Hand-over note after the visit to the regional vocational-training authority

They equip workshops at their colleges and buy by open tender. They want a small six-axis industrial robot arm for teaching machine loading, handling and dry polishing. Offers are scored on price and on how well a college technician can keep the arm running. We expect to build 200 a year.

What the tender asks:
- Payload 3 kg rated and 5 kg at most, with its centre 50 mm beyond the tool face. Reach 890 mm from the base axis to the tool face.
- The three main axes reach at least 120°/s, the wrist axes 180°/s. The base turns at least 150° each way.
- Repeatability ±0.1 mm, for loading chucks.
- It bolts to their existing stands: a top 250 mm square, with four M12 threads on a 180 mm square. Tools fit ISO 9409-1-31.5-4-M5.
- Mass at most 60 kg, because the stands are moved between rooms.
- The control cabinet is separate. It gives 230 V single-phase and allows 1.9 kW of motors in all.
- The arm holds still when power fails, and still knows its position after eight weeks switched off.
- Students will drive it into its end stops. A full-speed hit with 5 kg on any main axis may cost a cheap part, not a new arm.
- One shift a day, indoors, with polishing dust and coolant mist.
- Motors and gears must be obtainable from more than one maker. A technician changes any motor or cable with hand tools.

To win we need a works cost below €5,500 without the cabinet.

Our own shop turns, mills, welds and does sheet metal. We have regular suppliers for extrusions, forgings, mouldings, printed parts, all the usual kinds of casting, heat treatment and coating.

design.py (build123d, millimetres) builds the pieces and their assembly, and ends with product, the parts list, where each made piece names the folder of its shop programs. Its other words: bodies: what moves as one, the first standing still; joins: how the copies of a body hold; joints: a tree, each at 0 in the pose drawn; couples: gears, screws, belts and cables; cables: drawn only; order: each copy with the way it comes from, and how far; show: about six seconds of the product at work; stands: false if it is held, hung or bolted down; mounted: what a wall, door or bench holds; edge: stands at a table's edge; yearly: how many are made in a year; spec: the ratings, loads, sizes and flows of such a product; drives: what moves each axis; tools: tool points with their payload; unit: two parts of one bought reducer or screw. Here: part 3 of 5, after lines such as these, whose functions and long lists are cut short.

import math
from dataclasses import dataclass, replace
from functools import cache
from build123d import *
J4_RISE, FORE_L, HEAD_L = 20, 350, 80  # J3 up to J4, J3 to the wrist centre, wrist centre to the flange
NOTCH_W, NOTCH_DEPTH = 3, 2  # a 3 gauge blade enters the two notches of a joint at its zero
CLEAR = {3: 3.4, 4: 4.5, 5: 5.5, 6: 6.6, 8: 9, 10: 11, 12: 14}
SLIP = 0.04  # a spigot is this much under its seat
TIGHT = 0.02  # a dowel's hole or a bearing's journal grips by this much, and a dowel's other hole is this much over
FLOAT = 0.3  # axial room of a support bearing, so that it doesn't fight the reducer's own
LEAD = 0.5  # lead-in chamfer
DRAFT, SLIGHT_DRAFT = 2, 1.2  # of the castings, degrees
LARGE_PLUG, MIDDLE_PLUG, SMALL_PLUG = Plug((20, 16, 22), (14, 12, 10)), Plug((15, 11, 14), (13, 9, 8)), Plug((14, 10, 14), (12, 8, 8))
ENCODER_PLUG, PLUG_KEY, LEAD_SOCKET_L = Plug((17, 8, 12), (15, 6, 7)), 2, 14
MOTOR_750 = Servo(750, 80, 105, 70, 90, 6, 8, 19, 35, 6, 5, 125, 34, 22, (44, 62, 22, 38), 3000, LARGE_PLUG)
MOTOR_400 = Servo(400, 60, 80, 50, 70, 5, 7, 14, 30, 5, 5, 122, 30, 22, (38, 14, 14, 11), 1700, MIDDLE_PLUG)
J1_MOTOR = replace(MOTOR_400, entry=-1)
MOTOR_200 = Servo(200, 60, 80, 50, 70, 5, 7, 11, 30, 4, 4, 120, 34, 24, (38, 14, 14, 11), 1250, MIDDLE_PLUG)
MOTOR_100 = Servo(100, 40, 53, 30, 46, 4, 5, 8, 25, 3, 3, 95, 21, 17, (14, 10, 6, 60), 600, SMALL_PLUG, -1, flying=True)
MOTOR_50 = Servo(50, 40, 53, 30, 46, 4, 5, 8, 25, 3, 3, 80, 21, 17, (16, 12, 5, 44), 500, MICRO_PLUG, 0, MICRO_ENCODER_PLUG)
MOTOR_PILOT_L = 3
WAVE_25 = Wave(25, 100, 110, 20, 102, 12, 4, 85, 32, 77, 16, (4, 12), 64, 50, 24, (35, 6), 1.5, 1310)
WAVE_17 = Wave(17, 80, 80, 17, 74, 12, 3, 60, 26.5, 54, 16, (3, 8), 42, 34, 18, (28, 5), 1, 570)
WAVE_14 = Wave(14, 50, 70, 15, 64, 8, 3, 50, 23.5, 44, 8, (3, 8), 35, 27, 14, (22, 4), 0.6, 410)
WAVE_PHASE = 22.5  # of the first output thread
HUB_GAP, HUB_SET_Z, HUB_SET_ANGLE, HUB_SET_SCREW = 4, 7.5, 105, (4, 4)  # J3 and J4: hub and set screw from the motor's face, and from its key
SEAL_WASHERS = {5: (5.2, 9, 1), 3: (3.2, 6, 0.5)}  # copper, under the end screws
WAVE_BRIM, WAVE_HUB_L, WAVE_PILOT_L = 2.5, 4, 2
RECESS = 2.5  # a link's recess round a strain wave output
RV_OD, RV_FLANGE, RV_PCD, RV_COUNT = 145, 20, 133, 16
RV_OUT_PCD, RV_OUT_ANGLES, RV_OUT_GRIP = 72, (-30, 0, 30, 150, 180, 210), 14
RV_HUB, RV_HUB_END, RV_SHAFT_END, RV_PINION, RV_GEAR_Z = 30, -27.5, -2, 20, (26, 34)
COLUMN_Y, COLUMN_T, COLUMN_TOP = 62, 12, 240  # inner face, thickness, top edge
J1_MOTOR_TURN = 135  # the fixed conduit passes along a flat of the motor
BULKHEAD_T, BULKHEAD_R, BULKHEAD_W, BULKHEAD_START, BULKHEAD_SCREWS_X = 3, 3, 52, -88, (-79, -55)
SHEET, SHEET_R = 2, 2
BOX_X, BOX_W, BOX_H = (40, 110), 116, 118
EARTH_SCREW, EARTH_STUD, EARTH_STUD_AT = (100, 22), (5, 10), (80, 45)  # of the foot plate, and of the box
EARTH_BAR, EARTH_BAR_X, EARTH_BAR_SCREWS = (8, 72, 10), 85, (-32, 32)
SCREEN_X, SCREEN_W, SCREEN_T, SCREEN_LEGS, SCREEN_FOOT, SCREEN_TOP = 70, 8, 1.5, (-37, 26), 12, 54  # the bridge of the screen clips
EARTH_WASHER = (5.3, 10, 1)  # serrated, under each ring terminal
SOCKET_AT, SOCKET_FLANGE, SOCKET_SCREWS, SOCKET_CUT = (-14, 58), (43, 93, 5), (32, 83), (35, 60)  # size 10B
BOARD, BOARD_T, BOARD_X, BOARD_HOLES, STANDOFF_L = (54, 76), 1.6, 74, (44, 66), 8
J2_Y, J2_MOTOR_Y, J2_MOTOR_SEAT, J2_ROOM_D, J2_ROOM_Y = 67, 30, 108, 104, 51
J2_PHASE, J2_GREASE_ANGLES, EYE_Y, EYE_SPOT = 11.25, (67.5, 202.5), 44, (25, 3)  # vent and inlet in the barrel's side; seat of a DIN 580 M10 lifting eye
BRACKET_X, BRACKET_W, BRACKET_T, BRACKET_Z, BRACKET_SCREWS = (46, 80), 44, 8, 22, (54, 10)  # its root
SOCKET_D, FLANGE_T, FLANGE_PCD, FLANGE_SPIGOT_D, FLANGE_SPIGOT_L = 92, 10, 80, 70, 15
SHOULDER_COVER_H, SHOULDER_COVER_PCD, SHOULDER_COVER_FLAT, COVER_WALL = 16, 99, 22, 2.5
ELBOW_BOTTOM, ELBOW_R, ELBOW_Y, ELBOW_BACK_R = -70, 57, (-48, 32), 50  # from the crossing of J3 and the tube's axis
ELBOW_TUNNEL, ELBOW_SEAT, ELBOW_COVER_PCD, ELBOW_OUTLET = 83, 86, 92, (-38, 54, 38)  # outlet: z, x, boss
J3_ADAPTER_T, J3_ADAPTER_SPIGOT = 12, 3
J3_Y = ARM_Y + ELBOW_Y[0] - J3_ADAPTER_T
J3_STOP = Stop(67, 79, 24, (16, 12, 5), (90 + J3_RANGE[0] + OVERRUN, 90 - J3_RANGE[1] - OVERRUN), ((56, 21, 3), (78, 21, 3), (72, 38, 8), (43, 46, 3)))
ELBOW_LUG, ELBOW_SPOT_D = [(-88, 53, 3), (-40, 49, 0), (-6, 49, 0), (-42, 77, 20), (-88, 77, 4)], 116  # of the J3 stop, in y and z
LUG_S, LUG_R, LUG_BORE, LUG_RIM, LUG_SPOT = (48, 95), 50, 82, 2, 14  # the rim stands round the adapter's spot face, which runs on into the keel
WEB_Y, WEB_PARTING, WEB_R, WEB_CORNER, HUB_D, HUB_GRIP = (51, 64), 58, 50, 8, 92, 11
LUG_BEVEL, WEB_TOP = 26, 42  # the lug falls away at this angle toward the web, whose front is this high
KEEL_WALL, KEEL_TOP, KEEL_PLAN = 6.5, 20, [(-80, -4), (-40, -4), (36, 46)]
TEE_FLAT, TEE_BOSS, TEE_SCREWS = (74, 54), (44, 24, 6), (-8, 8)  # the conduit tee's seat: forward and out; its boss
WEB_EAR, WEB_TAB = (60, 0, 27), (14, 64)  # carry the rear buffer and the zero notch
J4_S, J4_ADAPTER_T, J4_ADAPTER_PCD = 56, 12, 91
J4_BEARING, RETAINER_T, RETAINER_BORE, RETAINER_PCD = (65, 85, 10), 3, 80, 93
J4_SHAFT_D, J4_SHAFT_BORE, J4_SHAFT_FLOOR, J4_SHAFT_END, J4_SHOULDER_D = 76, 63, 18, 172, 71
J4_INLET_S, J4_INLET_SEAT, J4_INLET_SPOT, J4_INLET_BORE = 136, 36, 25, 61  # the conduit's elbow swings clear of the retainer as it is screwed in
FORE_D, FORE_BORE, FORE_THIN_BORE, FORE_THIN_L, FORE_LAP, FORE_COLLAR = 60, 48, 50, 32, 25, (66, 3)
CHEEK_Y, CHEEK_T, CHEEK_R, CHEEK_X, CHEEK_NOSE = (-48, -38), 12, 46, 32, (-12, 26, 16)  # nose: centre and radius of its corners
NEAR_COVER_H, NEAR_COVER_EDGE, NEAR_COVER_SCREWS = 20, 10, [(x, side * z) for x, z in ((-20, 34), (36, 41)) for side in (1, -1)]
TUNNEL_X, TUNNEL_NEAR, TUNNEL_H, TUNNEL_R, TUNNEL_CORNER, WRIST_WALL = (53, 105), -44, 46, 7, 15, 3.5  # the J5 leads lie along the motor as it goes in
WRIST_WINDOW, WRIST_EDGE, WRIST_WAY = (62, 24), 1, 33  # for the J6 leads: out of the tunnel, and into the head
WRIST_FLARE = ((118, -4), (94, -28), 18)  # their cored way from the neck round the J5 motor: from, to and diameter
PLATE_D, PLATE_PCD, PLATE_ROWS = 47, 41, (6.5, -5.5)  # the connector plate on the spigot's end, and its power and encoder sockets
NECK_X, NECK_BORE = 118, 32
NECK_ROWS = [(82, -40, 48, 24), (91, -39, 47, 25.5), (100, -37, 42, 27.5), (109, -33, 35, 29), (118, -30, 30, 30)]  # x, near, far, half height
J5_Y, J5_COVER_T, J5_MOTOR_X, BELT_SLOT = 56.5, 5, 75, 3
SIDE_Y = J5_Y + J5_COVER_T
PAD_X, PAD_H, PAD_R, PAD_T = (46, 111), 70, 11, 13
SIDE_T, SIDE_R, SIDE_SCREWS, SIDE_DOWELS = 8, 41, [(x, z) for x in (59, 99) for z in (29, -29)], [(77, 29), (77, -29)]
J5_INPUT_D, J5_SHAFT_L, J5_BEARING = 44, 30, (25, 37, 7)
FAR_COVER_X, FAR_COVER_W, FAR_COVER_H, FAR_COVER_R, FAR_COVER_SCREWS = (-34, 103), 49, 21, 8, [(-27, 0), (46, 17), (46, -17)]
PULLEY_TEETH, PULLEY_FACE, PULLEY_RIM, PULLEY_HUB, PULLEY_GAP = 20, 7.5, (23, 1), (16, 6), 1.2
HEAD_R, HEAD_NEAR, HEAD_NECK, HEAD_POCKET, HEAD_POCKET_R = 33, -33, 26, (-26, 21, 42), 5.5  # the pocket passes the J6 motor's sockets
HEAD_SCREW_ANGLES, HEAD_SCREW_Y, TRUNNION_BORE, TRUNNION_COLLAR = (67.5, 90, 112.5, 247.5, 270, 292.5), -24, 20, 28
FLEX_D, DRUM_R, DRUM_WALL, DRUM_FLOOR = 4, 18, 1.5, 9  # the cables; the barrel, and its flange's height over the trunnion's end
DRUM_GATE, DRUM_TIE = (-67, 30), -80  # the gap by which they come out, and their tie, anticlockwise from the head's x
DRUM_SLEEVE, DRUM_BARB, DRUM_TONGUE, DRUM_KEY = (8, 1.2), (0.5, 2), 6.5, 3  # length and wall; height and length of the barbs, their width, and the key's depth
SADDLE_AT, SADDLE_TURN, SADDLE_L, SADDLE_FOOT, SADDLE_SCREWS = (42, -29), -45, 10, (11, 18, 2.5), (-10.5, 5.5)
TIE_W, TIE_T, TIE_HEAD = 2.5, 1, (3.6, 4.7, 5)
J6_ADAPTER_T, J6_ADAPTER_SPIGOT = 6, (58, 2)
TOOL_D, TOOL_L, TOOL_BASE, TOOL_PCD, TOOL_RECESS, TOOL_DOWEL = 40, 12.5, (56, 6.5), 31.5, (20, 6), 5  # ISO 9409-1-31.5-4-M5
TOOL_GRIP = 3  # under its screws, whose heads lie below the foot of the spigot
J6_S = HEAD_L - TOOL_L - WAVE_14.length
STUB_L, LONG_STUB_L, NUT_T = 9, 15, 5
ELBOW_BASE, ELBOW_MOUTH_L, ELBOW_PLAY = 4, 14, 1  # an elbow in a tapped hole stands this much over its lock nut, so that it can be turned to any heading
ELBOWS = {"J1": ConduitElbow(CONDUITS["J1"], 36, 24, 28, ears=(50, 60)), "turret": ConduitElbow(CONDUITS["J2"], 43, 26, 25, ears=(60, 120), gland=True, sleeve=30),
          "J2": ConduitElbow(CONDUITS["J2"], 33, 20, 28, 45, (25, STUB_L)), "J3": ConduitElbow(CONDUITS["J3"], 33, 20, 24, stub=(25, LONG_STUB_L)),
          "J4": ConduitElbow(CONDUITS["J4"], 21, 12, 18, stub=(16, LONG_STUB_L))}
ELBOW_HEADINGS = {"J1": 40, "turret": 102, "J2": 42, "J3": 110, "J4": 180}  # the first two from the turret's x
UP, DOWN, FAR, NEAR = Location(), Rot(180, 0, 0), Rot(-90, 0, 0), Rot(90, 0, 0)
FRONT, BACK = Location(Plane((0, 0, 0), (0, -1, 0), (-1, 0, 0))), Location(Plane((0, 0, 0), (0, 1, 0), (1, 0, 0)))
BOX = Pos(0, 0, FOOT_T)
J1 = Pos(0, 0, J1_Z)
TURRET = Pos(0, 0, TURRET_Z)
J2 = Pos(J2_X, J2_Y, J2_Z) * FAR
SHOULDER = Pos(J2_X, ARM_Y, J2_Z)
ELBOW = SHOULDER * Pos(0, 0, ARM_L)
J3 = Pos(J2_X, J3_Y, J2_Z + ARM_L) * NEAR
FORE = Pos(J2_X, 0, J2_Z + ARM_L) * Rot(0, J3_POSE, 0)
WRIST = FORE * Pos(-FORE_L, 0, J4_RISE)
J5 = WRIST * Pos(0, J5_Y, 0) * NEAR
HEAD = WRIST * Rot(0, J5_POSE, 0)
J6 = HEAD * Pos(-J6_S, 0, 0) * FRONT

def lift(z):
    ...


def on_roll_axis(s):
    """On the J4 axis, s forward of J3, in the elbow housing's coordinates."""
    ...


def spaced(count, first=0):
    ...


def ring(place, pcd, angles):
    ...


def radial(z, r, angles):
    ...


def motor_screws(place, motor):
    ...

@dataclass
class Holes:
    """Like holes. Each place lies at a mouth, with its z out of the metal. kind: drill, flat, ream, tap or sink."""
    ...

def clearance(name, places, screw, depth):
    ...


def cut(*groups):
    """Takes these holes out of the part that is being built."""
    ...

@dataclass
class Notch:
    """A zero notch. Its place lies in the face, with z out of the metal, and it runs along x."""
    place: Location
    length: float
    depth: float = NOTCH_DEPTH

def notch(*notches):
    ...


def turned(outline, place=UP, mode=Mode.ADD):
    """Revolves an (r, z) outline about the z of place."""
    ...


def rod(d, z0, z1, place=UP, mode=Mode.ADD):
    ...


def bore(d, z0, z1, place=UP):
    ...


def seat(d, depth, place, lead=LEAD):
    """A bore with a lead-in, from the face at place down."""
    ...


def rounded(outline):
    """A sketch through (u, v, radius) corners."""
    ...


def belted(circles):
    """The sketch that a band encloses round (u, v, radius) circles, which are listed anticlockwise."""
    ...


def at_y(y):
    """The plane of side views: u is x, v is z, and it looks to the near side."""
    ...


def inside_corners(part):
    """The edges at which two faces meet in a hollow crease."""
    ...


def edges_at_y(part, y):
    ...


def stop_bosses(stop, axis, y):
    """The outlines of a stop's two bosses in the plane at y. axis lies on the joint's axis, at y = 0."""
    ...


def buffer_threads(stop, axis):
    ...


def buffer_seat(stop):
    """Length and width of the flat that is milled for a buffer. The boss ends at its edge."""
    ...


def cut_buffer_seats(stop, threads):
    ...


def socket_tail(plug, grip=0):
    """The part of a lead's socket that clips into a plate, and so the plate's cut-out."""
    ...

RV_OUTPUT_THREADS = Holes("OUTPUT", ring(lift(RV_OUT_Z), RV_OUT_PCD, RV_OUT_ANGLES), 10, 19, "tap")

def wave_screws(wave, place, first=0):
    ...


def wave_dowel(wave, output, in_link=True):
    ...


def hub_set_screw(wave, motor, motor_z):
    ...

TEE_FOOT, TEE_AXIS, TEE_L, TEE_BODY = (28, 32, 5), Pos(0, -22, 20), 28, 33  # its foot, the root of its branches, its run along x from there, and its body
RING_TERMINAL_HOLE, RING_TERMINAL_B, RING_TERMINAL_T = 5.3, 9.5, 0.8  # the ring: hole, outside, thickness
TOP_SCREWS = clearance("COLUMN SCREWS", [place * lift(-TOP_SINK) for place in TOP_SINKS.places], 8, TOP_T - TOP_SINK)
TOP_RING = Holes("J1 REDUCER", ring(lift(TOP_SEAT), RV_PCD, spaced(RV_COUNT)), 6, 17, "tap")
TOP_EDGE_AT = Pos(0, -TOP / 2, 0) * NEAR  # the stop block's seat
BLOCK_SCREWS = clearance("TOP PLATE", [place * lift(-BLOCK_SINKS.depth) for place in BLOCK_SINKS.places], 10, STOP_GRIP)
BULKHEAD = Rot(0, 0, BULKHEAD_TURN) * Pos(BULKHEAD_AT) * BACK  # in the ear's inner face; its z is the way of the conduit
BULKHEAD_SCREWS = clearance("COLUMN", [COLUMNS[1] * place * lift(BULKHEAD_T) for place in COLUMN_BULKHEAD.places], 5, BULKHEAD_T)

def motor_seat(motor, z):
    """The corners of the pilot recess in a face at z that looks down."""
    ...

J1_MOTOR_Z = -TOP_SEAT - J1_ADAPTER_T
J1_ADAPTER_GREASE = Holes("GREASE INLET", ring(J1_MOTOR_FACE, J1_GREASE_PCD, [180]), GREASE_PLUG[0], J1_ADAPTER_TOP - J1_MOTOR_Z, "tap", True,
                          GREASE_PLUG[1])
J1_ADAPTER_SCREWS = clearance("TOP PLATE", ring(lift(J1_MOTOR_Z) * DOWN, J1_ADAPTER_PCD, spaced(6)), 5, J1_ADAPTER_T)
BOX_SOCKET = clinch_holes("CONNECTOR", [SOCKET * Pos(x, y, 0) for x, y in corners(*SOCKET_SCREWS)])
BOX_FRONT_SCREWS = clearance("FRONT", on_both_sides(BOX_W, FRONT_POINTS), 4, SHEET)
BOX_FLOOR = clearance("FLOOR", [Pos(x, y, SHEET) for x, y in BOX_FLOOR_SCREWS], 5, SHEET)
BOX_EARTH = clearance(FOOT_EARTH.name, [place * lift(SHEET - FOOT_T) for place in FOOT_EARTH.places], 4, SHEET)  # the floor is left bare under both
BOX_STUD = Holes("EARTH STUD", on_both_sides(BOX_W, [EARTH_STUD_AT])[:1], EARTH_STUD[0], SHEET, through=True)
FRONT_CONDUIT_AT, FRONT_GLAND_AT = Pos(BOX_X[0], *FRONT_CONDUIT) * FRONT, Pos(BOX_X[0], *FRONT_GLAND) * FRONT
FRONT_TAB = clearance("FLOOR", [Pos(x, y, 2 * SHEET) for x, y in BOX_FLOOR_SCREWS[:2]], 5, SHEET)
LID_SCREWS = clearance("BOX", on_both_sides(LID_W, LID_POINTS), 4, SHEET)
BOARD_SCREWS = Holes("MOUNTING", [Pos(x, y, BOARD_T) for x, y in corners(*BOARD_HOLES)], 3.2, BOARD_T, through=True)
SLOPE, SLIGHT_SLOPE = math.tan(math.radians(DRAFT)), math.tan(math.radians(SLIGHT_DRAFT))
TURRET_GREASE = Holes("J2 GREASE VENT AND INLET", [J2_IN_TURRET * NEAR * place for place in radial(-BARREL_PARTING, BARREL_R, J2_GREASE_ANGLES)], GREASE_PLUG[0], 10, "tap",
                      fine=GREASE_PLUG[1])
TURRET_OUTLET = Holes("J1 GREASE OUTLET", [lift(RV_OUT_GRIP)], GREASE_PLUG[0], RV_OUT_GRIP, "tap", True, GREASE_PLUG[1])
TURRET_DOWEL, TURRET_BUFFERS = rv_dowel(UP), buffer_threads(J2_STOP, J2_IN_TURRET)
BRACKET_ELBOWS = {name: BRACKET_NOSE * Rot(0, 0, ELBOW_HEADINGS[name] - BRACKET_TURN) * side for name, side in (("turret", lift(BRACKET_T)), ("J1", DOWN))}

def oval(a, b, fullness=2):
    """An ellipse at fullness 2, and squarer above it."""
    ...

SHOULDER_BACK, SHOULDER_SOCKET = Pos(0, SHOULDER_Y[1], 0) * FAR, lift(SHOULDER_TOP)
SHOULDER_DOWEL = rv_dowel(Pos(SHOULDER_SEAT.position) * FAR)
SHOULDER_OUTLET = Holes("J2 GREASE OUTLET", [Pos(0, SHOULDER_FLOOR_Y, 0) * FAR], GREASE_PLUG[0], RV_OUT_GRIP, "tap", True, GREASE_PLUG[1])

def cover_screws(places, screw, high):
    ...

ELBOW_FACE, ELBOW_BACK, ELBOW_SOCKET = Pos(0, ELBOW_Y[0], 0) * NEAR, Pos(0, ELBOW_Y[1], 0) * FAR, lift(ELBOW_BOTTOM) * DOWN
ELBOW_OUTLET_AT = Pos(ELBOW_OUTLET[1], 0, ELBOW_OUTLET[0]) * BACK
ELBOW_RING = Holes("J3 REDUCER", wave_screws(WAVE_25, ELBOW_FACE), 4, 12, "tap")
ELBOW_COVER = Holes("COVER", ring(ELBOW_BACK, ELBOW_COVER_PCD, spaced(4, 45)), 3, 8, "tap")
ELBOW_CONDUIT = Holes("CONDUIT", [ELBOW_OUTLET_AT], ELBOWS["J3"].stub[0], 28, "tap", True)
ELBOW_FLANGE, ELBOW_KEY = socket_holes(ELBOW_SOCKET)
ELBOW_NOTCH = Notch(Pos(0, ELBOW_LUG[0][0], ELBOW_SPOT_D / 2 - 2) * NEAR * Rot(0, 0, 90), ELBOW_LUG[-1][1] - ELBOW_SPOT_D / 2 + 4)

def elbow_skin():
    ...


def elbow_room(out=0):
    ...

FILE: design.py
def make_elbow_bracket():
    with BuildPart() as bracket:
        add(elbow_skin())
        add(elbow_room(), mode=Mode.SUBTRACT)
        bore(ELBOW_SPOT_D, 0, ELBOW_Y[0] - ELBOW_LUG[0][0], ELBOW_FACE)
        seat(ELBOW_SEAT, J3_ADAPTER_SPIGOT + 1, ELBOW_FACE)
        bore(2 * ELBOW_BACK_R + 1, 0, 20, ELBOW_BACK)
        seat(FLANGE_SPIGOT_D, FLANGE_SPIGOT_L + 1, ELBOW_SOCKET)
        cut(ELBOW_RING, ELBOW_COVER, ELBOW_CONDUIT, ELBOW_FLANGE, ELBOW_KEY)
        notch(ELBOW_NOTCH)
    return bracket.part


ELBOW_COVER_SCREWS = clearance("SCREWS", ring(lift(SHEET), ELBOW_COVER_PCD, spaced(4, 45)), 3, SHEET)


def elbow_cover_outline():
    with BuildSketch() as outline:
        Circle(ELBOW_BACK_R)
        RectangleRounded(MOTOR_400.frame + 1.5, MOTOR_400.frame + 1.5, 5, mode=Mode.SUBTRACT)
        RectangleRounded(MOTOR_400.outlet[0] - 8, ELBOW_TUNNEL / 2, 2, align=(Align.CENTER, Align.MIN), mode=Mode.SUBTRACT)  # for the leads
    return outline.sketch


def make_elbow_cover():
    with BuildPart() as cover:
        extrude(elbow_cover_outline(), amount=SHEET)
        cut(ELBOW_COVER_SCREWS)
    return cover.part


def wave_adapter(wave, motor, motor_z, outside):
    """Outline of the plate between a motor at motor_z and a strain wave unit at z = 0."""
    land, (seal_d, seal_w) = wave.hub / 2 + 1.5, wave.seal
    pilot = wave.pilot / 2 - SLIP / 2
    return [(land, motor_z + MOTOR_PILOT_L + 0.5), *motor_seat(motor, motor_z), *outside, (pilot, 0), (pilot, WAVE_PILOT_L, 0.3),
            (seal_d / 2, WAVE_PILOT_L, 0.3), (seal_d / 2, WAVE_PILOT_L - seal_w), (land, WAVE_PILOT_L - seal_w)]


def key_access(wave, motor_z, outside):
    """Through an adapter of that radius, to the set screw of the wave generator. It points down, and so drains the room behind the seal."""
    return Holes("KEY ACCESS", radial(motor_z + HUB_SET_Z, outside, [HUB_SET_ANGLE + 180]), CLEAR[HUB_SET_SCREW[0]], outside - wave.hub / 2, through=True)


J3_MOTOR_Z = -J3_ADAPTER_T - J3_ADAPTER_SPIGOT
J3_ADAPTER = wave_adapter(WAVE_25, MOTOR_400, J3_MOTOR_Z,
                          [(ELBOW_SEAT / 2 - SLIP / 2, J3_MOTOR_Z, LEAD), (ELBOW_SEAT / 2 - SLIP / 2, -J3_ADAPTER_T), (ELBOW_R - 1, -J3_ADAPTER_T),
                           (ELBOW_R - 1, 0, LEAD)])
J3_ADAPTER_MOTOR = Holes("MOTOR", motor_screws(lift(J3_MOTOR_Z) * DOWN, MOTOR_400), 5, 10.5, "tap")
J3_ADAPTER_SCREWS = clearance("RING", wave_screws(WAVE_25, lift(-J3_ADAPTER_T) * DOWN), 4, J3_ADAPTER_T)
J3_ACCESS = key_access(WAVE_25, J3_MOTOR_Z, ELBOW_R - 1)


def make_j3_adapter():
    with BuildPart() as adapter:
        turned(J3_ADAPTER)
        cut(J3_ADAPTER_MOTOR, J3_ADAPTER_SCREWS, J3_ACCESS)
    return adapter.part


# ======== elbow housing and forearm

J3_OUT_Y = J3_Y - WAVE_25.length
HUB_FACE, LUG_REAR, LUG_FRONT = Pos(0, J3_OUT_Y + RECESS, 0) * FAR, on_roll_axis(LUG_S[0]) * DOWN, on_roll_axis(LUG_S[1])
TEE_SEAT = Pos(-TEE_FLAT[0], -TEE_FLAT[1], J4_RISE) * NEAR
HUB_ANGLES = spaced(WAVE_25.out_count, WAVE_PHASE)
HUB_SCREWS = clearance("J3 OUTPUT", ring(Pos(0, J3_OUT_Y, 0) * FAR, WAVE_25.out_pcd, HUB_ANGLES), 4, HUB_GRIP)
HUB_SINKS = Holes("SCREW HEADS", ring(Pos(0, WEB_Y[0], 0) * NEAR, WAVE_25.out_pcd, HUB_ANGLES), 9, J3_OUT_Y - HUB_GRIP - WEB_Y[0], "flat")
HUB_DOWEL, HUB_BUFFERS = wave_dowel(WAVE_25, Pos(0, J3_OUT_Y, 0) * NEAR), buffer_threads(J3_STOP, UP)
HUB_NOTCH = Notch(HUB_FACE * Rot(0, 0, -90) * Pos(HUB_D / 2 + 4, 0, 0), WEB_TAB[1] - HUB_D / 2 - 2)
J3_BOSS_Y = J3_STOP.y + buffer_seat(J3_STOP)[1] / 2
LUG_ADAPTER = Holes("J4 ADAPTER", ring(LUG_REAR, J4_ADAPTER_PCD, spaced(6)), 4, 10, "tap")
LUG_RETAINER = Holes("RETAINER", ring(LUG_FRONT, RETAINER_PCD, spaced(6, 30)), 3, 8, "tap")
LUG_TEE = Holes("CONDUIT TEE", [TEE_SEAT * Pos(x, 0, 0) for x in TEE_SCREWS], 4, 8, "tap")
LUG_NOTCH = Notch(TEE_SEAT * Rot(0, 0, 180) * Pos(TEE_FOOT[0] / 2 + 2, 0, 0), LUG_S[1] - TEE_FLAT[0] - TEE_FOOT[0] / 2)


LUG_CORNER_L = LUG_S[1] - LUG_S[0] + 6
LUG_CORNER = [tuple(Vector(u, v).rotate(Axis.Z, LUG_BEVEL))[:2] for u, v in ((12, LUG_R + 2), (-48, LUG_R + 2), (-48, LUG_R + 30), (12, LUG_R + 30))]  # milled off; the mould needs it


def elbow_keel(bottom):
    """The rib under the J4 motor, from the hub to the lug."""
    with BuildPart() as keel:
        extrude(at_y(WEB_PARTING) * belted([(0, 0, WEB_R - 0.5), (2 * WEB_CORNER - LUG_S[1], bottom + WEB_CORNER + 0.5, WEB_CORNER)]),
                amount=WEB_PARTING - KEEL_PLAN[0][1], taper=DRAFT)
        extrude(at_y(WEB_Y[0]) * belted([(0, 0, WEB_R - KEEL_WALL), (-LUG_S[0], J4_RISE, WEB_CORNER), (4 - LUG_S[0], -KEEL_TOP, WEB_CORNER)]),
                amount=WEB_PARTING, taper=-DRAFT, mode=Mode.SUBTRACT)
        with BuildSketch(Plane.XY.offset(-2 * WEB_R)):
            Polygon(*KEEL_PLAN, (KEEL_PLAN[-1][0], WEB_PARTING), (KEEL_PLAN[0][0], WEB_PARTING), align=None)
        extrude(amount=2 * WEB_R - KEEL_TOP, mode=Mode.INTERSECT)
    return keel.part


def elbow_housing_skin():
    half, r = LUG_R + SLOPE * WEB_PARTING + 1.5, WEB_CORNER  # from the J4 axis down to the web's lower edge at its front
    web = at_y(WEB_PARTING) * belted([WEB_EAR, (0, 0, WEB_R), (-LUG_S[1] - r, WEB_TOP - r, r), (-LUG_S[1] - r, J4_RISE - half + r, r), (0, 0, WEB_R)])
    with BuildPart() as skin:
        with BuildSketch(Plane.YZ.offset(-LUG_S[1] - r)):
            add(belted([(0, J4_RISE, LUG_R), (2 * LUG_R, J4_RISE, LUG_R * (1 + 2 * SLOPE))]))
        extrude(amount=LUG_S[1] - LUG_S[0] + 2 * r)
        split(bisect_by=at_y(WEB_PARTING), keep=Keep.TOP)
        split(bisect_by=Plane((LUG_RIM - LUG_S[0], -LUG_R, 0), z_dir=(1, -SLIGHT_SLOPE, 0)), keep=Keep.BOTTOM)
        extrude(web, amount=WEB_PARTING - WEB_Y[0], taper=DRAFT)
        extrude(web, amount=WEB_PARTING - WEB_Y[1], taper=DRAFT)
        fillet(edges_at_y(skin.part, WEB_Y[1]), 4)
        with BuildSketch(Plane(TEE_SEAT)):
            with Locations((TEE_FOOT[0] / 2 + 2 - TEE_BOSS[0] / 2, 0)):
                RectangleRounded(*TEE_BOSS)
        extrude(amount=-10, taper=-10)
        split(bisect_by=Plane(LUG_FRONT), keep=Keep.BOTTOM)
        add(elbow_keel(J4_RISE - half))
        for boss in stop_bosses(J3_STOP, UP, WEB_PARTING):
            extrude(boss, amount=WEB_PARTING - J3_BOSS_Y, taper=DRAFT)
        tab = at_y(WEB_PARTING) * rounded([(side * WEB_TAB[0] / 2, z, radius) for side, z, radius in ((1, HUB_D / 2 - 2, 0), (1, WEB_TAB[1], 4), (-1, WEB_TAB[1], 4), (-1, HUB_D / 2 - 2, 0))])
        for y in (WEB_Y[0] + 2, HUB_FACE.position.Y):
            extrude(tab, amount=WEB_PARTING - y, taper=DRAFT)
        turned([(0, WEB_PARTING), (HUB_D / 2, WEB_PARTING), (HUB_D / 2 - 0.5, J3_OUT_Y + RECESS), (0, J3_OUT_Y + RECESS)], FAR)
    return skin.part


def make_elbow_housing():
    with BuildPart() as housing:
        add(elbow_housing_skin())
        with BuildSketch(Plane(LUG_FRONT)):
            Polygon(*LUG_CORNER, align=None)
        extrude(amount=-LUG_CORNER_L, mode=Mode.SUBTRACT)
        seat(WAVE_25.out_d, RECESS, HUB_FACE)
        bore(2 * LUG_R + 1, 0, LUG_SPOT, LUG_REAR)
        seat(LUG_BORE, LUG_S[1] - LUG_S[0], LUG_REAR)
        seat(J4_BEARING[1], J4_BEARING[2] + 2 * FLOAT, LUG_FRONT)
        cut_buffer_seats(J3_STOP, HUB_BUFFERS)
        cut(HUB_SCREWS, HUB_SINKS, HUB_DOWEL, LUG_ADAPTER, LUG_RETAINER, LUG_TEE)
        notch(HUB_NOTCH, LUG_NOTCH)
    return housing.part


J4_SPIGOT = J4_S - LUG_S[0]
J4_MOTOR_Z = -J4_SPIGOT - J4_ADAPTER_T
J4_ADAPTER = wave_adapter(WAVE_17, MOTOR_200, J4_MOTOR_Z,
                          [(LUG_R, J4_MOTOR_Z, 1), (LUG_R, -J4_SPIGOT), (LUG_BORE / 2 - SLIP / 2, -J4_SPIGOT), (LUG_BORE / 2 - SLIP / 2, 0, LEAD)])
J4_ADAPTER_MOTOR = Holes("MOTOR", motor_screws(lift(J4_MOTOR_Z) * DOWN, MOTOR_200), 5, 10.5, "tap")
J4_ADAPTER_RING = Holes("RING", wave_screws(WAVE_17, UP), 3, 9, "tap")
J4_ADAPTER_SCREWS = clearance("HOUSING", ring(lift(J4_MOTOR_Z) * DOWN, J4_ADAPTER_PCD, spaced(6)), 4, J4_ADAPTER_T)
J4_ACCESS = key_access(WAVE_17, J4_MOTOR_Z, LUG_R)


def make_j4_adapter():
    with BuildPart() as adapter:
        turned(J4_ADAPTER)
        cut(J4_ADAPTER_MOTOR, J4_ADAPTER_RING, J4_ADAPTER_SCREWS, J4_ACCESS)
    return adapter.part


RETAINER_SCREWS = clearance("SCREWS", ring(lift(RETAINER_T), RETAINER_PCD, spaced(6, 30)), 3, RETAINER_T)


def retainer_outline():
    with BuildSketch() as outline:
        Circle(LUG_R)
        Circle(RETAINER_BORE / 2, mode=Mode.SUBTRACT)
    return outline.sketch


def make_j4_retainer():
    with BuildPart() as retainer:
        extrude(retainer_outline(), amount=RETAINER_T)
        cut(RETAINER_SCREWS)
    return retainer.part


def sunk_screws(z, r, wall):
    """Six countersunk M5 round a tube, their heads just under its surface."""
    places = radial(z, r, spaced(6, 30))
    return clearance("SCREWS", [place * lift(0.1) for place in places], 5,
                     wall + 1), Holes("COUNTERSINKS", [place * lift(0.1) for place in places], 11.2 + 2 * (SUNK + 0.1), 0, "sink")


SUNK = 0.6
J4_OUT_S = J4_S + WAVE_17.length  # the J4 shaft's z = 0
J4_SHAFT_L, J4_JOURNAL = J4_SHAFT_END - J4_OUT_S, LUG_S[1] - FLOAT - J4_OUT_S

J4_SHAFT = [(0, 0), (WAVE_17.out_d / 2, 0), (WAVE_17.out_d / 2, -RECESS, 0.3), ((J4_BEARING[0] + TIGHT) / 2, -RECESS, LEAD),
            ((J4_BEARING[0] + TIGHT) / 2, J4_JOURNAL), (J4_SHOULDER_D / 2, J4_JOURNAL), (J4_SHAFT_D / 2, J4_JOURNAL + (J4_SHAFT_D - J4_SHOULDER_D) / 2),
            (J4_SHAFT_D / 2, J4_SHAFT_L, 2), (J4_SHAFT_BORE / 2, J4_SHAFT_L, LEAD), (J4_SHAFT_BORE / 2, J4_SHAFT_L - FORE_LAP - 1),
            (J4_INLET_BORE / 2, J4_SHAFT_L - FORE_LAP - 3), (J4_INLET_BORE / 2, J4_SHAFT_FLOOR), (0, J4_SHAFT_FLOOR)]
J4_SHAFT_SCREWS = clearance("J4 OUTPUT", ring(DOWN, WAVE_17.out_pcd, spaced(8, WAVE_PHASE)), 3, J4_SHAFT_FLOOR)
J4_SHAFT_DOWEL, J4_NOTCH = wave_dowel(WAVE_17, UP), Notch(radial(J4_JOURNAL + 18, J4_SHAFT_D / 2, [0])[0], 12)
J4_SHAFT_TUBE = sunk_screws(J4_SHAFT_L - FORE_LAP / 2, J4_SHAFT_D / 2, (J4_SHAFT_D - J4_SHAFT_BORE) / 2)
J4_INLET = radial(J4_INLET_S - J4_OUT_S, J4_INLET_SEAT, [0])
J4_SHAFT_INLET = Holes("CONDUIT", J4_INLET, ELBOWS["J4"].stub[0], 8, "tap", True)
J4_SHAFT_SPOT = Holes("CONDUIT SEAT", [J4_INLET[0] * lift(3)], J4_INLET_SPOT, 3, "flat")


def make_j4_shaft():
    with BuildPart() as shaft:
        turned(J4_SHAFT)
        cut(J4_SHAFT_SCREWS, J4_SHAFT_DOWEL, *J4_SHAFT_TUBE, J4_SHAFT_SPOT, J4_SHAFT_INLET)
        notch(J4_NOTCH)
    return shaft.part


FORE_START = J4_SHAFT_END - FORE_LAP
FORE_TUBE_L = FORE_L - NECK_X - FORE_START
FORE_TUBE = [(FORE_BORE / 2, 0, LEAD), (J4_SHAFT_BORE / 2 - SLIP / 2, 0, LEAD), (J4_SHAFT_BORE / 2 - SLIP / 2, FORE_LAP), (FORE_COLLAR[0] / 2, FORE_LAP),
             (FORE_COLLAR[0] / 2, FORE_LAP + FORE_COLLAR[1]), (FORE_D / 2, FORE_LAP + FORE_COLLAR[1] + (FORE_COLLAR[0] - FORE_D) / 2),
             (FORE_D / 2, FORE_TUBE_L, 0.3), (FORE_THIN_BORE / 2, FORE_TUBE_L, LEAD),
             (FORE_THIN_BORE / 2, FORE_TUBE_L - FORE_THIN_L), (FORE_BORE / 2, FORE_TUBE_L - FORE_THIN_L - 4)]
FORE_TUBE_THREADS = Holes("J4 SHAFT", radial(FORE_LAP / 2, J4_SHAFT_BORE / 2, spaced(6, 30)), 5, (J4_SHAFT_BORE - FORE_BORE) / 2 + 1, "tap", True)
FORE_TUBE_SCREWS = sunk_screws(FORE_TUBE_L - FORE_LAP / 2, FORE_D / 2, (FORE_D - FORE_THIN_BORE) / 2)


def make_forearm_tube():
    with BuildPart() as tube:
        turned(FORE_TUBE)
        cut(FORE_TUBE_THREADS, *FORE_TUBE_SCREWS)
    return tube.part


# ======== wrist

NECK, NECK_D = Pos(NECK_X, 0, 0) * BACK, FORE_THIN_BORE - SLIP
WRIST_BEARING_AT, J5_SEAT_D, J5_SPOT_D = Pos(0, CHEEK_Y[1], 0) * FAR, J5_BEARING[1] + SLIP, J5_BEARING[1] + 5  # the outer ring floats in its seat
WRIST_SIDE = Holes("SIDE PLATE", [Pos(x, SIDE_Y, z) * FAR for x, z in SIDE_SCREWS], 5, 9, "tap")
WRIST_DOWELS = Holes("DOWELS", [Pos(x, SIDE_Y, z) * FAR for x, z in SIDE_DOWELS], 4 - TIGHT, 7, "ream")
WRIST_COVER = Holes("COVER", [Pos(x, CHEEK_Y[0], z) * NEAR for x, z in NEAR_COVER_SCREWS], 3, CHEEK_T, "tap", True)
WRIST_NECK = Holes("FOREARM TUBE", [NECK * place for place in radial(FORE_LAP / 2, FORE_THIN_BORE / 2, spaced(6, 30))], 5, (FORE_THIN_BORE - NECK_BORE) / 2 + 1,
                   "tap", True)


def cheek_outline(inset=0):
    x, z, r = CHEEK_NOSE
    return belted([(u, v, radius - inset) for u, v, radius in [(CHEEK_X, 0, CHEEK_R), (x, z, r), (x - 1, 0, r), (x, -z, r)]])


def tunnel(wall, far):
    """The J5 motor's room, or with a wall its outside, which has draft."""
    front, rear, near, high = TUNNEL_X[0] - wall, TUNNEL_X[1] + wall, TUNNEL_NEAR - wall, TUNNEL_H / 2 + wall
    plan = rounded([(front, near, 0), (rear, near, TUNNEL_CORNER + wall), (rear, 2 * far, 0), (front, 2 * far, 0)])
    with BuildPart() as box:
        extrude(plan, amount=high, both=True, taper=SLIGHT_DRAFT if wall else 0)
        fillet([e for e in box.edges() if abs(abs(e.center().Z) - high) < 0.01 and e.center().Y < far], TUNNEL_R + wall)
        split(bisect_by=at_y(far), keep=Keep.TOP)
    return box.part


def side_pad():
    with BuildPart() as pad:
        extrude(rounded([(PAD_X[0], SIDE_Y - PAD_T, 0), (PAD_X[1], SIDE_Y - PAD_T, 0), (PAD_X[1], 2 * SIDE_Y, 0), (PAD_X[0], 2 * SIDE_Y, 0)]), amount=PAD_H / 2,
                both=True, taper=SLIGHT_DRAFT)
        fillet([e for e in pad.edges().filter_by(Axis.Y) if abs(e.center().Z) > 1], PAD_R)
        split(bisect_by=at_y(SIDE_Y), keep=Keep.TOP)
    return pad.part


def wrist_skin():
    with BuildPart() as skin:
        extrude(at_y(CHEEK_Y[0]) * cheek_outline(), amount=-2 * CHEEK_T)
        for side in (-1, 1):
            split(bisect_by=Plane((0, CHEEK_Y[0] + CHEEK_T, 0), z_dir=(0, 1, side * SLIGHT_SLOPE)), keep=Keep.BOTTOM)
        add(tunnel(WRIST_WALL, SIDE_Y))
        add(side_pad())
        loft([Plane.YZ.offset(x) * Pos((near + far) / 2, 0) * oval((far - near) / 2, high) for x, near, far, high in NECK_ROWS])
        fillet(inside_corners(skin.part), 2)
        turned([(0, 0), (NECK_D / 2, 0), (NECK_D / 2, FORE_LAP, LEAD), (0, FORE_LAP)], NECK)
    return skin.part


def wrist_room(out=0):
    with BuildPart() as room:
        add(tunnel(0, SIDE_Y + out))
        rod(NECK_BORE, TUNNEL_X[1] - NECK_X - 8, FORE_LAP + out, NECK)
        start, end, d = WRIST_FLARE
        rod(d, 0, math.dist(start, end), Location(Plane(start, z_dir=Vector(end) - Vector(start))))
    return room.part


WRIST_LEADS = Holes("J6 LEADS", [Pos(WRIST_WINDOW[0], CHEEK_Y[0], 0) * NEAR], WRIST_WINDOW[1], 7, "flat")
WINDOW_INSIDE = Pos(WRIST_WINDOW[0], TUNNEL_NEAR, 0) * FAR
SADDLE_SEAT = Pos(0, CHEEK_Y[0], 0) * NEAR * Pos(*SADDLE_AT) * Rot(0, 0, SADDLE_TURN)
SADDLE_HOLES = clearance("SCREWS", [Pos(SADDLE_SCREWS[0], side * SADDLE_SCREWS[1], SADDLE_FOOT[2]) for side in (-1, 1)], 3, SADDLE_FOOT[2])
WRIST_SADDLE = Holes("CABLE SADDLE", [SADDLE_SEAT * place * lift(-SADDLE_FOOT[2]) for place in SADDLE_HOLES.places], 3, 7, "tap")
SPIGOT_END = NECK * lift(FORE_LAP)
WRIST_PLATE = Holes("CONNECTOR PLATE", ring(SPIGOT_END, PLATE_PCD, (90, 270)), 3, 7, "tap")
CHEEK_FRONT = CHEEK_NOSE[0] - 1 - CHEEK_NOSE[2]
WRIST_NOTCH = Notch(Pos(CHEEK_FRONT + NOTCH_DEPTH - NOTCH_W / 2, CHEEK_Y[0], 0) * NEAR * Rot(0, 0, 180), NOTCH_W, CHEEK_T + 0.5)


def make_wrist_housing():
    with BuildPart() as housing:
        add(wrist_skin())
        add(wrist_room(), mode=Mode.SUBTRACT)
        bore(J5_SPOT_D, 0, 3, WRIST_BEARING_AT)
        seat(J5_SEAT_D, J5_BEARING[2], WRIST_BEARING_AT)
        bore(WRIST_WAY, CHEEK_Y[0] - CHEEK_Y[1], 0, WRIST_BEARING_AT)
        cut(WRIST_SIDE, WRIST_DOWELS, WRIST_COVER, WRIST_NECK, WRIST_PLATE, WRIST_SADDLE)
        seat(WRIST_LEADS.d, WRIST_LEADS.depth, WRIST_LEADS.places[0], WRIST_EDGE)
        seat(WRIST_LEADS.d, 2 * WRIST_EDGE, WINDOW_INSIDE, WRIST_EDGE)
        notch(WRIST_NOTCH)
    return housing.part


PLATE_SCREWS = clearance("SCREWS", ring(lift(SHEET), PLATE_PCD, (90, 270)), 3, SHEET)
PLATE_SOCKETS = {joint: [Pos(side * (plug.grip[0] / 2 + 1), side * y, SHEET) for plug, y in zip((SMALL_PLUG, ENCODER_PLUG), PLATE_ROWS)] for joint, side in (("J5", 1), ("J6", -1))}


def make_connector_plate():
    """Holds the sockets of the J5 and J6 leads, so that the wrist unplugs as a whole."""
    with BuildPart() as plate:
        rod(PLATE_D, 0, SHEET)
        for places in PLATE_SOCKETS.values():
            for plug, place in zip((SMALL_PLUG, ENCODER_PLUG), places):
                extrude(place * socket_tail(plug), amount=-SHEET, mode=Mode.SUBTRACT)
        cut(PLATE_SCREWS)
    return plate.part


def shell(outline, high, edge, places):
    """A printed cover on z = 0: outline(inset) is its plan, and places are its M3 screws."""
    with BuildPart() as skin:
        extrude(outline(0), amount=high)
        fillet(skin.faces().sort_by(Axis.Z)[-1].edges(), edge)
    with BuildPart() as room:
        extrude(outline(COVER_WALL), amount=high - COVER_WALL)
        fillet(room.faces().sort_by(Axis.Z)[-1].edges(), edge - COVER_WALL)
        for place in places:
            bore(9.5, 0, high, place)
    add(skin.part)
    add(room.part, mode=Mode.SUBTRACT)
    cut(*cover_screws(places, 3, high))


def make_wrist_cover():
    with BuildPart() as cover:
        shell(cheek_outline, NEAR_COVER_H, NEAR_COVER_EDGE, [Pos(x, z, 0) for x, z in NEAR_COVER_SCREWS])
    return cover.part


def tie_slots(place):
    """Ways for a cable tie under and over its wall."""
    with Locations(place * lift(-TIE_T), place * lift(2 * FLEX_D + TIE_T)):
        Box(FLEX_D + 2 * DRUM_WALL + 4 * TIE_T, TIE_W + 1, 2 * TIE_T, mode=Mode.SUBTRACT)


DRUM_TIE_AT = Rot(0, 0, DRUM_TIE) * Pos(DRUM_R + FLEX_D / 2, 0, DRUM_FLOOR)


def make_cable_drum():
    """It snaps into the trunnion, whose end is its z = 0, and a key turns it. The J6 plugs pass through it."""
    (length, wall), (barb, barb_l), r = DRUM_SLEEVE, DRUM_BARB, TRUNNION_BORE / 2 - 0.1
    top, rim, collar = DRUM_FLOOR + 2 * FLEX_D + TIE_T, DRUM_R + FLEX_D, J5_BEARING[0] / 2
    with BuildPart() as drum:
        turned([(r - 0.5, -length), (r, -length), (r + barb, barb_l - length - 0.5), (r + barb, barb_l - length), (r - 0.5, barb_l - length)])
        Box(DRUM_TONGUE, 4 * r, 4 * length, mode=Mode.INTERSECT)
        turned([(r - wall, -length), (r, -length), (r, 0), (collar, 0), (collar, DRUM_WALL), (DRUM_R, DRUM_FLOOR - DRUM_WALL), (rim, DRUM_FLOOR - DRUM_WALL),
                (rim, DRUM_FLOOR, 0.5), (DRUM_R, DRUM_FLOOR), (DRUM_R, top), (DRUM_R - DRUM_WALL, top), (DRUM_R - DRUM_WALL, DRUM_FLOOR), (r - wall, 0)])
        with BuildSketch(Plane.XZ.rotated((0, 0, DRUM_GATE[0]))):
            with Locations((0, DRUM_FLOOR)):
                Rectangle(rim, top, align=Align.MIN)
        revolve(axis=Axis.Z, revolution_arc=DRUM_GATE[1] - DRUM_GATE[0], mode=Mode.SUBTRACT)
        fillet([e for e in drum.edges().filter_by(Axis.Z) if e.center().Z > DRUM_FLOOR], 0.6)
        with GridLocations(DRUM_TONGUE + 1, 0, 2, 1):
            Box(1, 4 * r, length, align=(Align.CENTER, Align.CENTER, Align.MAX), mode=Mode.SUBTRACT)
        with Locations((r - 0.5, 0, 0)):
            Box(collar - r, NOTCH_W - 0.2, DRUM_KEY - 0.3, align=(Align.MIN, Align.CENTER, Align.MAX))
        tie_slots(DRUM_TIE_AT)
    return drum.part


TRUNNION_D, TRUNNION_END = J5_BEARING[0] + TIGHT / 2, CHEEK_Y[1] - J5_BEARING[2] - 1
SADDLE_FLOOR = DRUM_FLOOR + CHEEK_Y[0] - TRUNNION_END


def make_cable_saddle():
    """Holds the loop's fixed end as high as the drum, so that the loop passes over the cables' way to the window."""
    back = -FLEX_D / 2 - DRUM_WALL
    with BuildPart() as saddle:
        with BuildSketch():
            with Locations((back, 0)):
                RectangleRounded(*SADDLE_FOOT[:2], 3, align=(Align.MAX, Align.CENTER))
        extrude(amount=SADDLE_FOOT[2])
        for wide, high in ((DRUM_WALL + FLEX_D, SADDLE_FLOOR), (DRUM_WALL, SADDLE_FLOOR + 2 * FLEX_D + TIE_T)):
            with BuildSketch():
                with Locations((back, 0)):
                    RectangleRounded(wide, SADDLE_L, 0.6, align=(Align.MIN, Align.CENTER))
            extrude(amount=high)
        tie_slots(lift(SADDLE_FLOOR))
        cut(SADDLE_HOLES)
    return saddle.part


def belt_cover_outline(inset):
    front, rear, half = *FAR_COVER_X, FAR_COVER_W / 2
    return belted([(front + half, 0, half - inset), (rear - FAR_COVER_R, FAR_COVER_R - half, FAR_COVER_R - inset),
                   (rear - FAR_COVER_R, half - FAR_COVER_R, FAR_COVER_R - inset)])


def make_belt_cover():
    with BuildPart() as cover:
        shell(belt_cover_outline, FAR_COVER_H, 4, [Pos(x, z, 0) for x, z in FAR_COVER_SCREWS])
    return cover.part


SIDE = WRIST * Pos(0, SIDE_Y, 0) * FAR  # the side plate's inner face is its z = 0
SIDE_RING = Holes("J5 REDUCER", wave_screws(WAVE_17, lift(SIDE_T), 15), 3, SIDE_T, "tap", True)
SIDE_HOLES = clearance("HOUSING", [Pos(x, z, SIDE_T) for x, z in SIDE_SCREWS], 5, SIDE_T)
SIDE_PINS = Holes("DOWELS", [Pos(x, z, SIDE_T) for x, z in SIDE_DOWELS], 4 + TIGHT, SIDE_T, "ream", True)
SIDE_COVER = Holes("COVER", [Pos(x, z, SIDE_T) for x, z in FAR_COVER_SCREWS], 3, SIDE_T, "tap", True)
J5_MOTOR_SCREWS = motor_screws(Pos(J5_MOTOR_X, 0, 0), MOTOR_100)


def side_outline():
    rear, half = PAD_X[1] - PAD_R, PAD_H / 2 - PAD_R
    return belted([(0, 0, SIDE_R), (rear, -half, PAD_R), (rear, half, PAD_R)])


def side_slots():
    """The motor slides in these to tension the belt."""
    with BuildSketch() as slots:
        with Locations((J5_MOTOR_X, 0)):
            SlotCenterToCenter(BELT_SLOT, MOTOR_100.pilot + 0.2)
        with Locations([(place.position.X, place.position.Y) for place in J5_MOTOR_SCREWS]):
            SlotCenterToCenter(BELT_SLOT, CLEAR[4])
    return slots.sketch


def make_wrist_side_plate():
    with BuildPart() as plate:
        extrude(side_outline(), amount=SIDE_T)
        extrude(side_slots(), amount=SIDE_T, mode=Mode.SUBTRACT)
        seat(J5_INPUT_D, SIDE_T, DOWN)
        cut(SIDE_RING, SIDE_HOLES, SIDE_PINS, SIDE_COVER)
    return plate.part


J5_OUT_Y = J5_Y - WAVE_17.length
HEAD_FRONT, HEAD_FAR = J6_S - J6_ADAPTER_T, J5_OUT_Y + RECESS
HEAD_FACE, HEAD_SEAT = Pos(-HEAD_FRONT, 0, 0) * FRONT, Pos(0, HEAD_FAR, 0) * FAR
HEAD_RING = Holes("J6 REDUCER", wave_screws(WAVE_14, HEAD_FACE, 22.5), 3, 10, "tap")
HEAD_SCREWS = clearance("J5 OUTPUT", ring(Pos(0, J5_OUT_Y, 0) * FAR, WAVE_17.out_pcd, HEAD_SCREW_ANGLES), 3, J5_OUT_Y - HEAD_SCREW_Y)
HEAD_SINKS = Holes("SCREW HEADS", ring(Pos(0, HEAD_NEAR, 0) * NEAR, WAVE_17.out_pcd, HEAD_SCREW_ANGLES), 6, HEAD_SCREW_Y - HEAD_NEAR, "flat")
HEAD_DOWEL = wave_dowel(WAVE_17, Pos(0, J5_OUT_Y, 0) * NEAR)
TRUNNION_FACE = Pos(0, TRUNNION_END, 0) * NEAR
TRUNNION_KEYWAY = Notch(TRUNNION_FACE * Pos(TRUNNION_BORE / 2 - 1, 0, 0), 4, DRUM_KEY)
TRUNNION_GROOVE = (TRUNNION_BORE + 2 * DRUM_BARB[0] + 0.2, DRUM_BARB[1] - DRUM_SLEEVE[0] + 0.1, 2.5)  # for the drum's barbs: diameter, start and width
HEAD_NOTCH = Notch(Pos(2 - HEAD_NECK, -WAVE_14.od / 2, 0) * NEAR * Rot(0, 0, 180), HEAD_FRONT - HEAD_NECK + 4)  # serves J5 and J6
TRUNNION = [(0, -HEAD_NEAR - 1), (TRUNNION_COLLAR / 2, -HEAD_NEAR - 1), (TRUNNION_COLLAR / 2, -CHEEK_Y[1] - FLOAT), (TRUNNION_D / 2, -CHEEK_Y[1] - FLOAT),
            (TRUNNION_D / 2, -TRUNNION_END, LEAD), (0, -TRUNNION_END)]


def head_outline():
    with BuildSketch() as outline:
        with BuildLine():
            Polyline((0, HEAD_R), (-HEAD_NECK, HEAD_R), (-HEAD_NECK, -HEAD_R), (0, -HEAD_R))
            ThreePointArc((0, -HEAD_R), (HEAD_R, 0), (0, HEAD_R))
        make_face()
    return outline.sketch


def head_pocket():
    """In y and z; the J6 motor lies in it."""
    near, far, high = HEAD_POCKET
    with BuildSketch() as pocket:
        with Locations(((near + far) / 2, 0)):
            RectangleRounded(far - near, high, HEAD_POCKET_R)
    return pocket.sketch


def make_wrist_head():
    with BuildPart() as head:
        extrude(at_y(HEAD_FAR) * head_outline(), amount=HEAD_FAR - HEAD_NEAR)
        rod(WAVE_14.od, HEAD_NECK, HEAD_FRONT, FRONT)
        turned(TRUNNION, NEAR)
        extrude(Plane.YZ * head_pocket(), amount=HEAD_FRONT, both=True, mode=Mode.SUBTRACT)
        seat(J6_ADAPTER_SPIGOT[0], J6_ADAPTER_SPIGOT[1] + 0.5, HEAD_FACE)
        seat(WAVE_17.out_d, RECESS, HEAD_SEAT)
        turned([(0, 0), (WAVE_17.out_d / 2 + LEAD, 0), (WAVE_17.out_d / 2 + LEAD + 3, 3), (0, 3)], HEAD_SEAT, Mode.SUBTRACT)  # the lead-in runs on through the drum
        seat(TRUNNION_BORE, -TRUNNION_END, TRUNNION_FACE)
        bore(TRUNNION_GROOVE[0], 0, -TRUNNION_GROOVE[2], TRUNNION_FACE * lift(TRUNNION_GROOVE[1]))
        cut(HEAD_RING, HEAD_SCREWS, HEAD_SINKS, HEAD_DOWEL)
        notch(HEAD_NOTCH, TRUNNION_KEYWAY)
    return head.part


J6_MOTOR_Z = -J6_ADAPTER_T - J6_ADAPTER_SPIGOT[1]
J6_ADAPTER = wave_adapter(WAVE_14, MOTOR_50, J6_MOTOR_Z,
                          [(J6_ADAPTER_SPIGOT[0] / 2 - SLIP / 2, J6_MOTOR_Z, LEAD), (J6_ADAPTER_SPIGOT[0] / 2 - SLIP / 2, -J6_ADAPTER_T),
                           (WAVE_14.od / 2, -J6_ADAPTER_T), (WAVE_14.od / 2, 0, 0.3)])
J6_ADAPTER_MOTOR = Holes("MOTOR", motor_screws(lift(J6_MOTOR_Z) * DOWN, MOTOR_50), 4, -J6_MOTOR_Z, "tap", True)
J6_ADAPTER_SCREWS = clearance("RING", wave_screws(WAVE_14, lift(-J6_ADAPTER_T) * DOWN, 22.5), 3, J6_ADAPTER_T)


def make_j6_adapter():
    with BuildPart() as adapter:
        turned(J6_ADAPTER)
        cut(J6_ADAPTER_MOTOR, J6_ADAPTER_SCREWS)
    return adapter.part


TOOL_FLANGE = [(0, 0), (WAVE_14.out_d / 2, 0), (WAVE_14.out_d / 2, -RECESS, 0.3), (TOOL_BASE[0] / 2, -RECESS), (TOOL_BASE[0] / 2, TOOL_BASE[1], LEAD),
               (TOOL_D / 2 - 0.01, TOOL_BASE[1]), (TOOL_D / 2 - 0.01, TOOL_L, LEAD),
               (TOOL_RECESS[0] / 2, TOOL_L, LEAD), (TOOL_RECESS[0] / 2, TOOL_L - TOOL_RECESS[1]), (0, TOOL_L - TOOL_RECESS[1])]
TOOL_THREADS = Holes("TOOL", ring(lift(TOOL_L), TOOL_PCD, spaced(4, 45)), 5, 8, "tap")
TOOL_PIN = Holes("TOOL DOWEL", ring(lift(TOOL_L), TOOL_PCD, [90]), TOOL_DOWEL, 6, "ream")
TOOL_ANGLES = spaced(WAVE_14.out_count, WAVE_PHASE)
TOOL_SCREWS = clearance("J6 OUTPUT", ring(DOWN, WAVE_14.out_pcd, TOOL_ANGLES), 3, TOOL_GRIP)
TOOL_SINKS = Holes("SCREW HEADS", ring(lift(TOOL_L), WAVE_14.out_pcd, TOOL_ANGLES), 6, TOOL_L - TOOL_GRIP, "flat")
TOOL_CLOCK = wave_dowel(WAVE_14, UP)
TOOL_NOTCH = Notch(Pos(TOOL_BASE[0] / 2 - NOTCH_DEPTH + NOTCH_W / 2, 0, -RECESS) * DOWN, NOTCH_W, RECESS + TOOL_BASE[1] + 0.5)


def make_tool_flange():
    with BuildPart() as flange:
        turned(TOOL_FLANGE)
        cut(TOOL_THREADS, TOOL_PIN, TOOL_SCREWS, TOOL_SINKS, TOOL_CLOCK)
        notch(TOOL_NOTCH)
    return flange.part


# ======== where things stand

J4 = FORE * on_roll_axis(J4_S)
J3_OUT, J5_OUT = FORE * Pos(0, J3_Y, 0) * NEAR, HEAD * Pos(0, J5_Y, 0) * NEAR
J2_CASE, J5_RING, J6_RING = J2 * Rot(0, 0, J2_PHASE), J5 * Rot(0, 0, 15), J6 * Rot(0, 0, 22.5)
J1_IN, J2_IN, J3_IN, J4_IN, J6_IN = (frame * Rot(0, 0, turn) for frame, turn in ((J1, J1_MOTOR_TURN), (J2, 180), (J3, 180), (J4, 180), (J6, -90)))  # keyed to the motors
M1, M2, M3, M4, M6 = (frame * lift(z) for frame, z in ((J1_IN, J1_MOTOR_Z), (J2_IN, J2_MOTOR_Y - J2_Y), (J3_IN, J3_MOTOR_Z), (J4_IN, J4_MOTOR_Z),
                                                       (J6_IN, J6_MOTOR_Z)))
M5 = SIDE * Pos(J5_MOTOR_X, 0, 0) * Rot(0, 0, -90)
MOTORS = {"J1": ("pedestal", M1, J1_MOTOR), "J2": ("turret", M2, MOTOR_750), "J3": ("upper arm", M3, MOTOR_400),
          "J4": ("elbow", M4, MOTOR_200), "J5": ("forearm", M5, MOTOR_100), "J6": ("head", M6, MOTOR_50)}
J6_SHAFT_END, J6_WEB = J6_MOTOR_Z + MOTOR_50.shaft_l, 2  # the web of the wave generator, under its end screw
END_WASHERS = {"J1": J1 * lift(RV_GEAR_Z[1] + 2), "J2": J2 * lift(RV_GEAR_Z[1] + 2), "J6": J6 * lift(J6_SHAFT_END + J6_WEB)}
J3_SET, J4_SET = hub_set_screw(WAVE_25, MOTOR_400, J3_MOTOR_Z), hub_set_screw(WAVE_17, MOTOR_200, J4_MOTOR_Z)
TOP_PLATE = lift(COLUMN_TOP)
BLOCK, BRACKET, PLATE = TOP_PLATE * TOP_EDGE_AT, TURRET * lift(BRACKET_Z), WRIST * SPIGOT_END
FLANGES = [SHOULDER * SHOULDER_SOCKET, ELBOW * ELBOW_SOCKET]
TUBE = FLANGES[0] * lift(-FLANGE_SPIGOT_L)
ROLL, FORE_TUBE_AT = FORE * on_roll_axis(J4_OUT_S), FORE * on_roll_axis(FORE_START)
TOOL = J6 * lift(WAVE_14.length)
PULLEYS = [frame * lift(SIDE_T + PULLEY_GAP) for frame in (SIDE, M5)]
BOARD_AT = BOX * Pos(BOARD_X, 0, BOX_H - STANDOFF_L) * DOWN
BOX_FITTING, BOX_GLAND, STUD_AT = BOX * FRONT_CONDUIT_AT, BOX * FRONT_GLAND_AT, BOX * BOX_STUD.places[0] * DOWN
EARTH_POINTS = [place * lift(SHEET) * Rot(0, 0, -90) for place in (BOX * Pos(*EARTH_SCREW, 0), STUD_AT)]
EARTH_RINGS = [place * lift(EARTH_WASHER[2]) for place in EARTH_POINTS]
BULKHEAD_FITTING, BULKHEAD_NUT = BULKHEAD * DOWN, BULKHEAD * lift(BULKHEAD_T)
EARTH_BAR_AT, SCREEN_CLAMP_AT = BOX * Pos(EARTH_BAR_X, 0, SHEET), BOX * Pos(SCREEN_X, 0, SHEET)
ELBOW_NUTS = {"J3": ELBOW * ELBOW_OUTLET_AT, "J4": ROLL * J4_INLET[0]}
ELBOWS_AT = {**{name: BRACKET * place for name, place in BRACKET_ELBOWS.items()},
             "J2": SHOULDER * SHOULDER_BACK * lift(SHOULDER_COVER_H) * Rot(0, 0, ELBOW_HEADINGS["J2"]),
             **{name: place * lift(NUT_T + ELBOW_PLAY) * Rot(0, 0, ELBOW_HEADINGS[name]) for name, place in ELBOW_NUTS.items()}}
TEE = FORE * TEE_SEAT
J5_BEARING_AT, DRUM, SADDLE = WRIST * WRIST_BEARING_AT * lift(FLOAT - J5_BEARING[2]), HEAD * TRUNNION_FACE, WRIST * SADDLE_SEAT
TIES = [DRUM * DRUM_TIE_AT, SADDLE * lift(SADDLE_FLOOR)]


def on(frame, holes, grip=0):
    """Where the screws of these holes bear, grip above their mouths."""
    return [frame * place * lift(grip) for place in getattr(holes, "places", holes)]


def motor_bolts(frame, motor):
    return on(frame, motor_screws(lift(-motor.flange) * DOWN, motor))


GREASE_PLUGS = on(J1, J1_ADAPTER_GREASE) + on(TURRET, TURRET_OUTLET) + on(TURRET, TURRET_GREASE) + on(SHOULDER, SHOULDER_OUTLET)
OUTPUT_WASHERS = {joint: on(frame, RV_OUTPUT_THREADS, RV_OUT_GRIP) for joint, frame in (("J1", J1), ("J2", J2))}
OUTPUT_DOWELS = {joint: on(frame, holes, -holes.depth)[0] for joint, frame, holes in (
    ("J1", TURRET, TURRET_DOWEL), ("J2", SHOULDER, SHOULDER_DOWEL), ("J3", FORE, HUB_DOWEL), ("J4", ROLL, J4_SHAFT_DOWEL), ("J5", HEAD, HEAD_DOWEL), ("J6", TOOL, TOOL_CLOCK))}

# what is fastened: standard part, body, places. Every screw is set with thread-locker
FASTENERS = {
    "box": ("ISO4762 M5x12", "pedestal", on(BOX, BOX_FLOOR)[2:4]),
    "box tab": ("ISO4762 M5x12", "pedestal", on(BOX, FRONT_TAB)),
    "earth": ("ISO4762 M5x12", "pedestal", [EARTH_RINGS[0] * lift(RING_TERMINAL_T)]),
    "earth bar": ("ISO4762 M4x20", "pedestal", on(BOX, BOX_EARTH, EARTH_BAR[2])[:2]),
    "screen clamp": ("ISO4762 M4x12", "pedestal", on(BOX, BOX_EARTH, SCREEN_T)[2:]),
    "box front": ("ISO4762 M4x8", "pedestal", on(BOX, BOX_FRONT_SCREWS)),
    "lid": ("ISO4762 M4x8", "pedestal", on(BOX, LID_SCREWS)),
    "socket": ("ISO4762 M4x10", "pedestal", on(BOX, BOX_SOCKET, SOCKET_FLANGE[2])),
    "board": ("ISO4762 M3x6", "pedestal", on(BOARD_AT, BOARD_SCREWS)),

    "bulkhead": ("ISO4762 M5x10", "pedestal", on(UP, BULKHEAD_SCREWS)),
    "top plate": ("ISO4762 M8x45", "pedestal", on(TOP_PLATE, TOP_SCREWS)),
    "J1 case": ("ISO4762 M6x35", "pedestal", on(TOP_PLATE, TOP_RING, RV_FLANGE)),
    "J1 adapter": ("ISO4762 M5x16", "pedestal", on(J1, J1_ADAPTER_SCREWS)),
    "J1 motor": ("ISO4762 M5x16", "pedestal", motor_bolts(M1, MOTOR_400)),
    "J1 stop": ("ISO4762 M10x30", "pedestal", on(BLOCK, BLOCK_SCREWS)),
    "J1 end": ("ISO4762 M5x50", "J1 input", [END_WASHERS["J1"] * lift(SEAL_WASHERS[5][2])]),
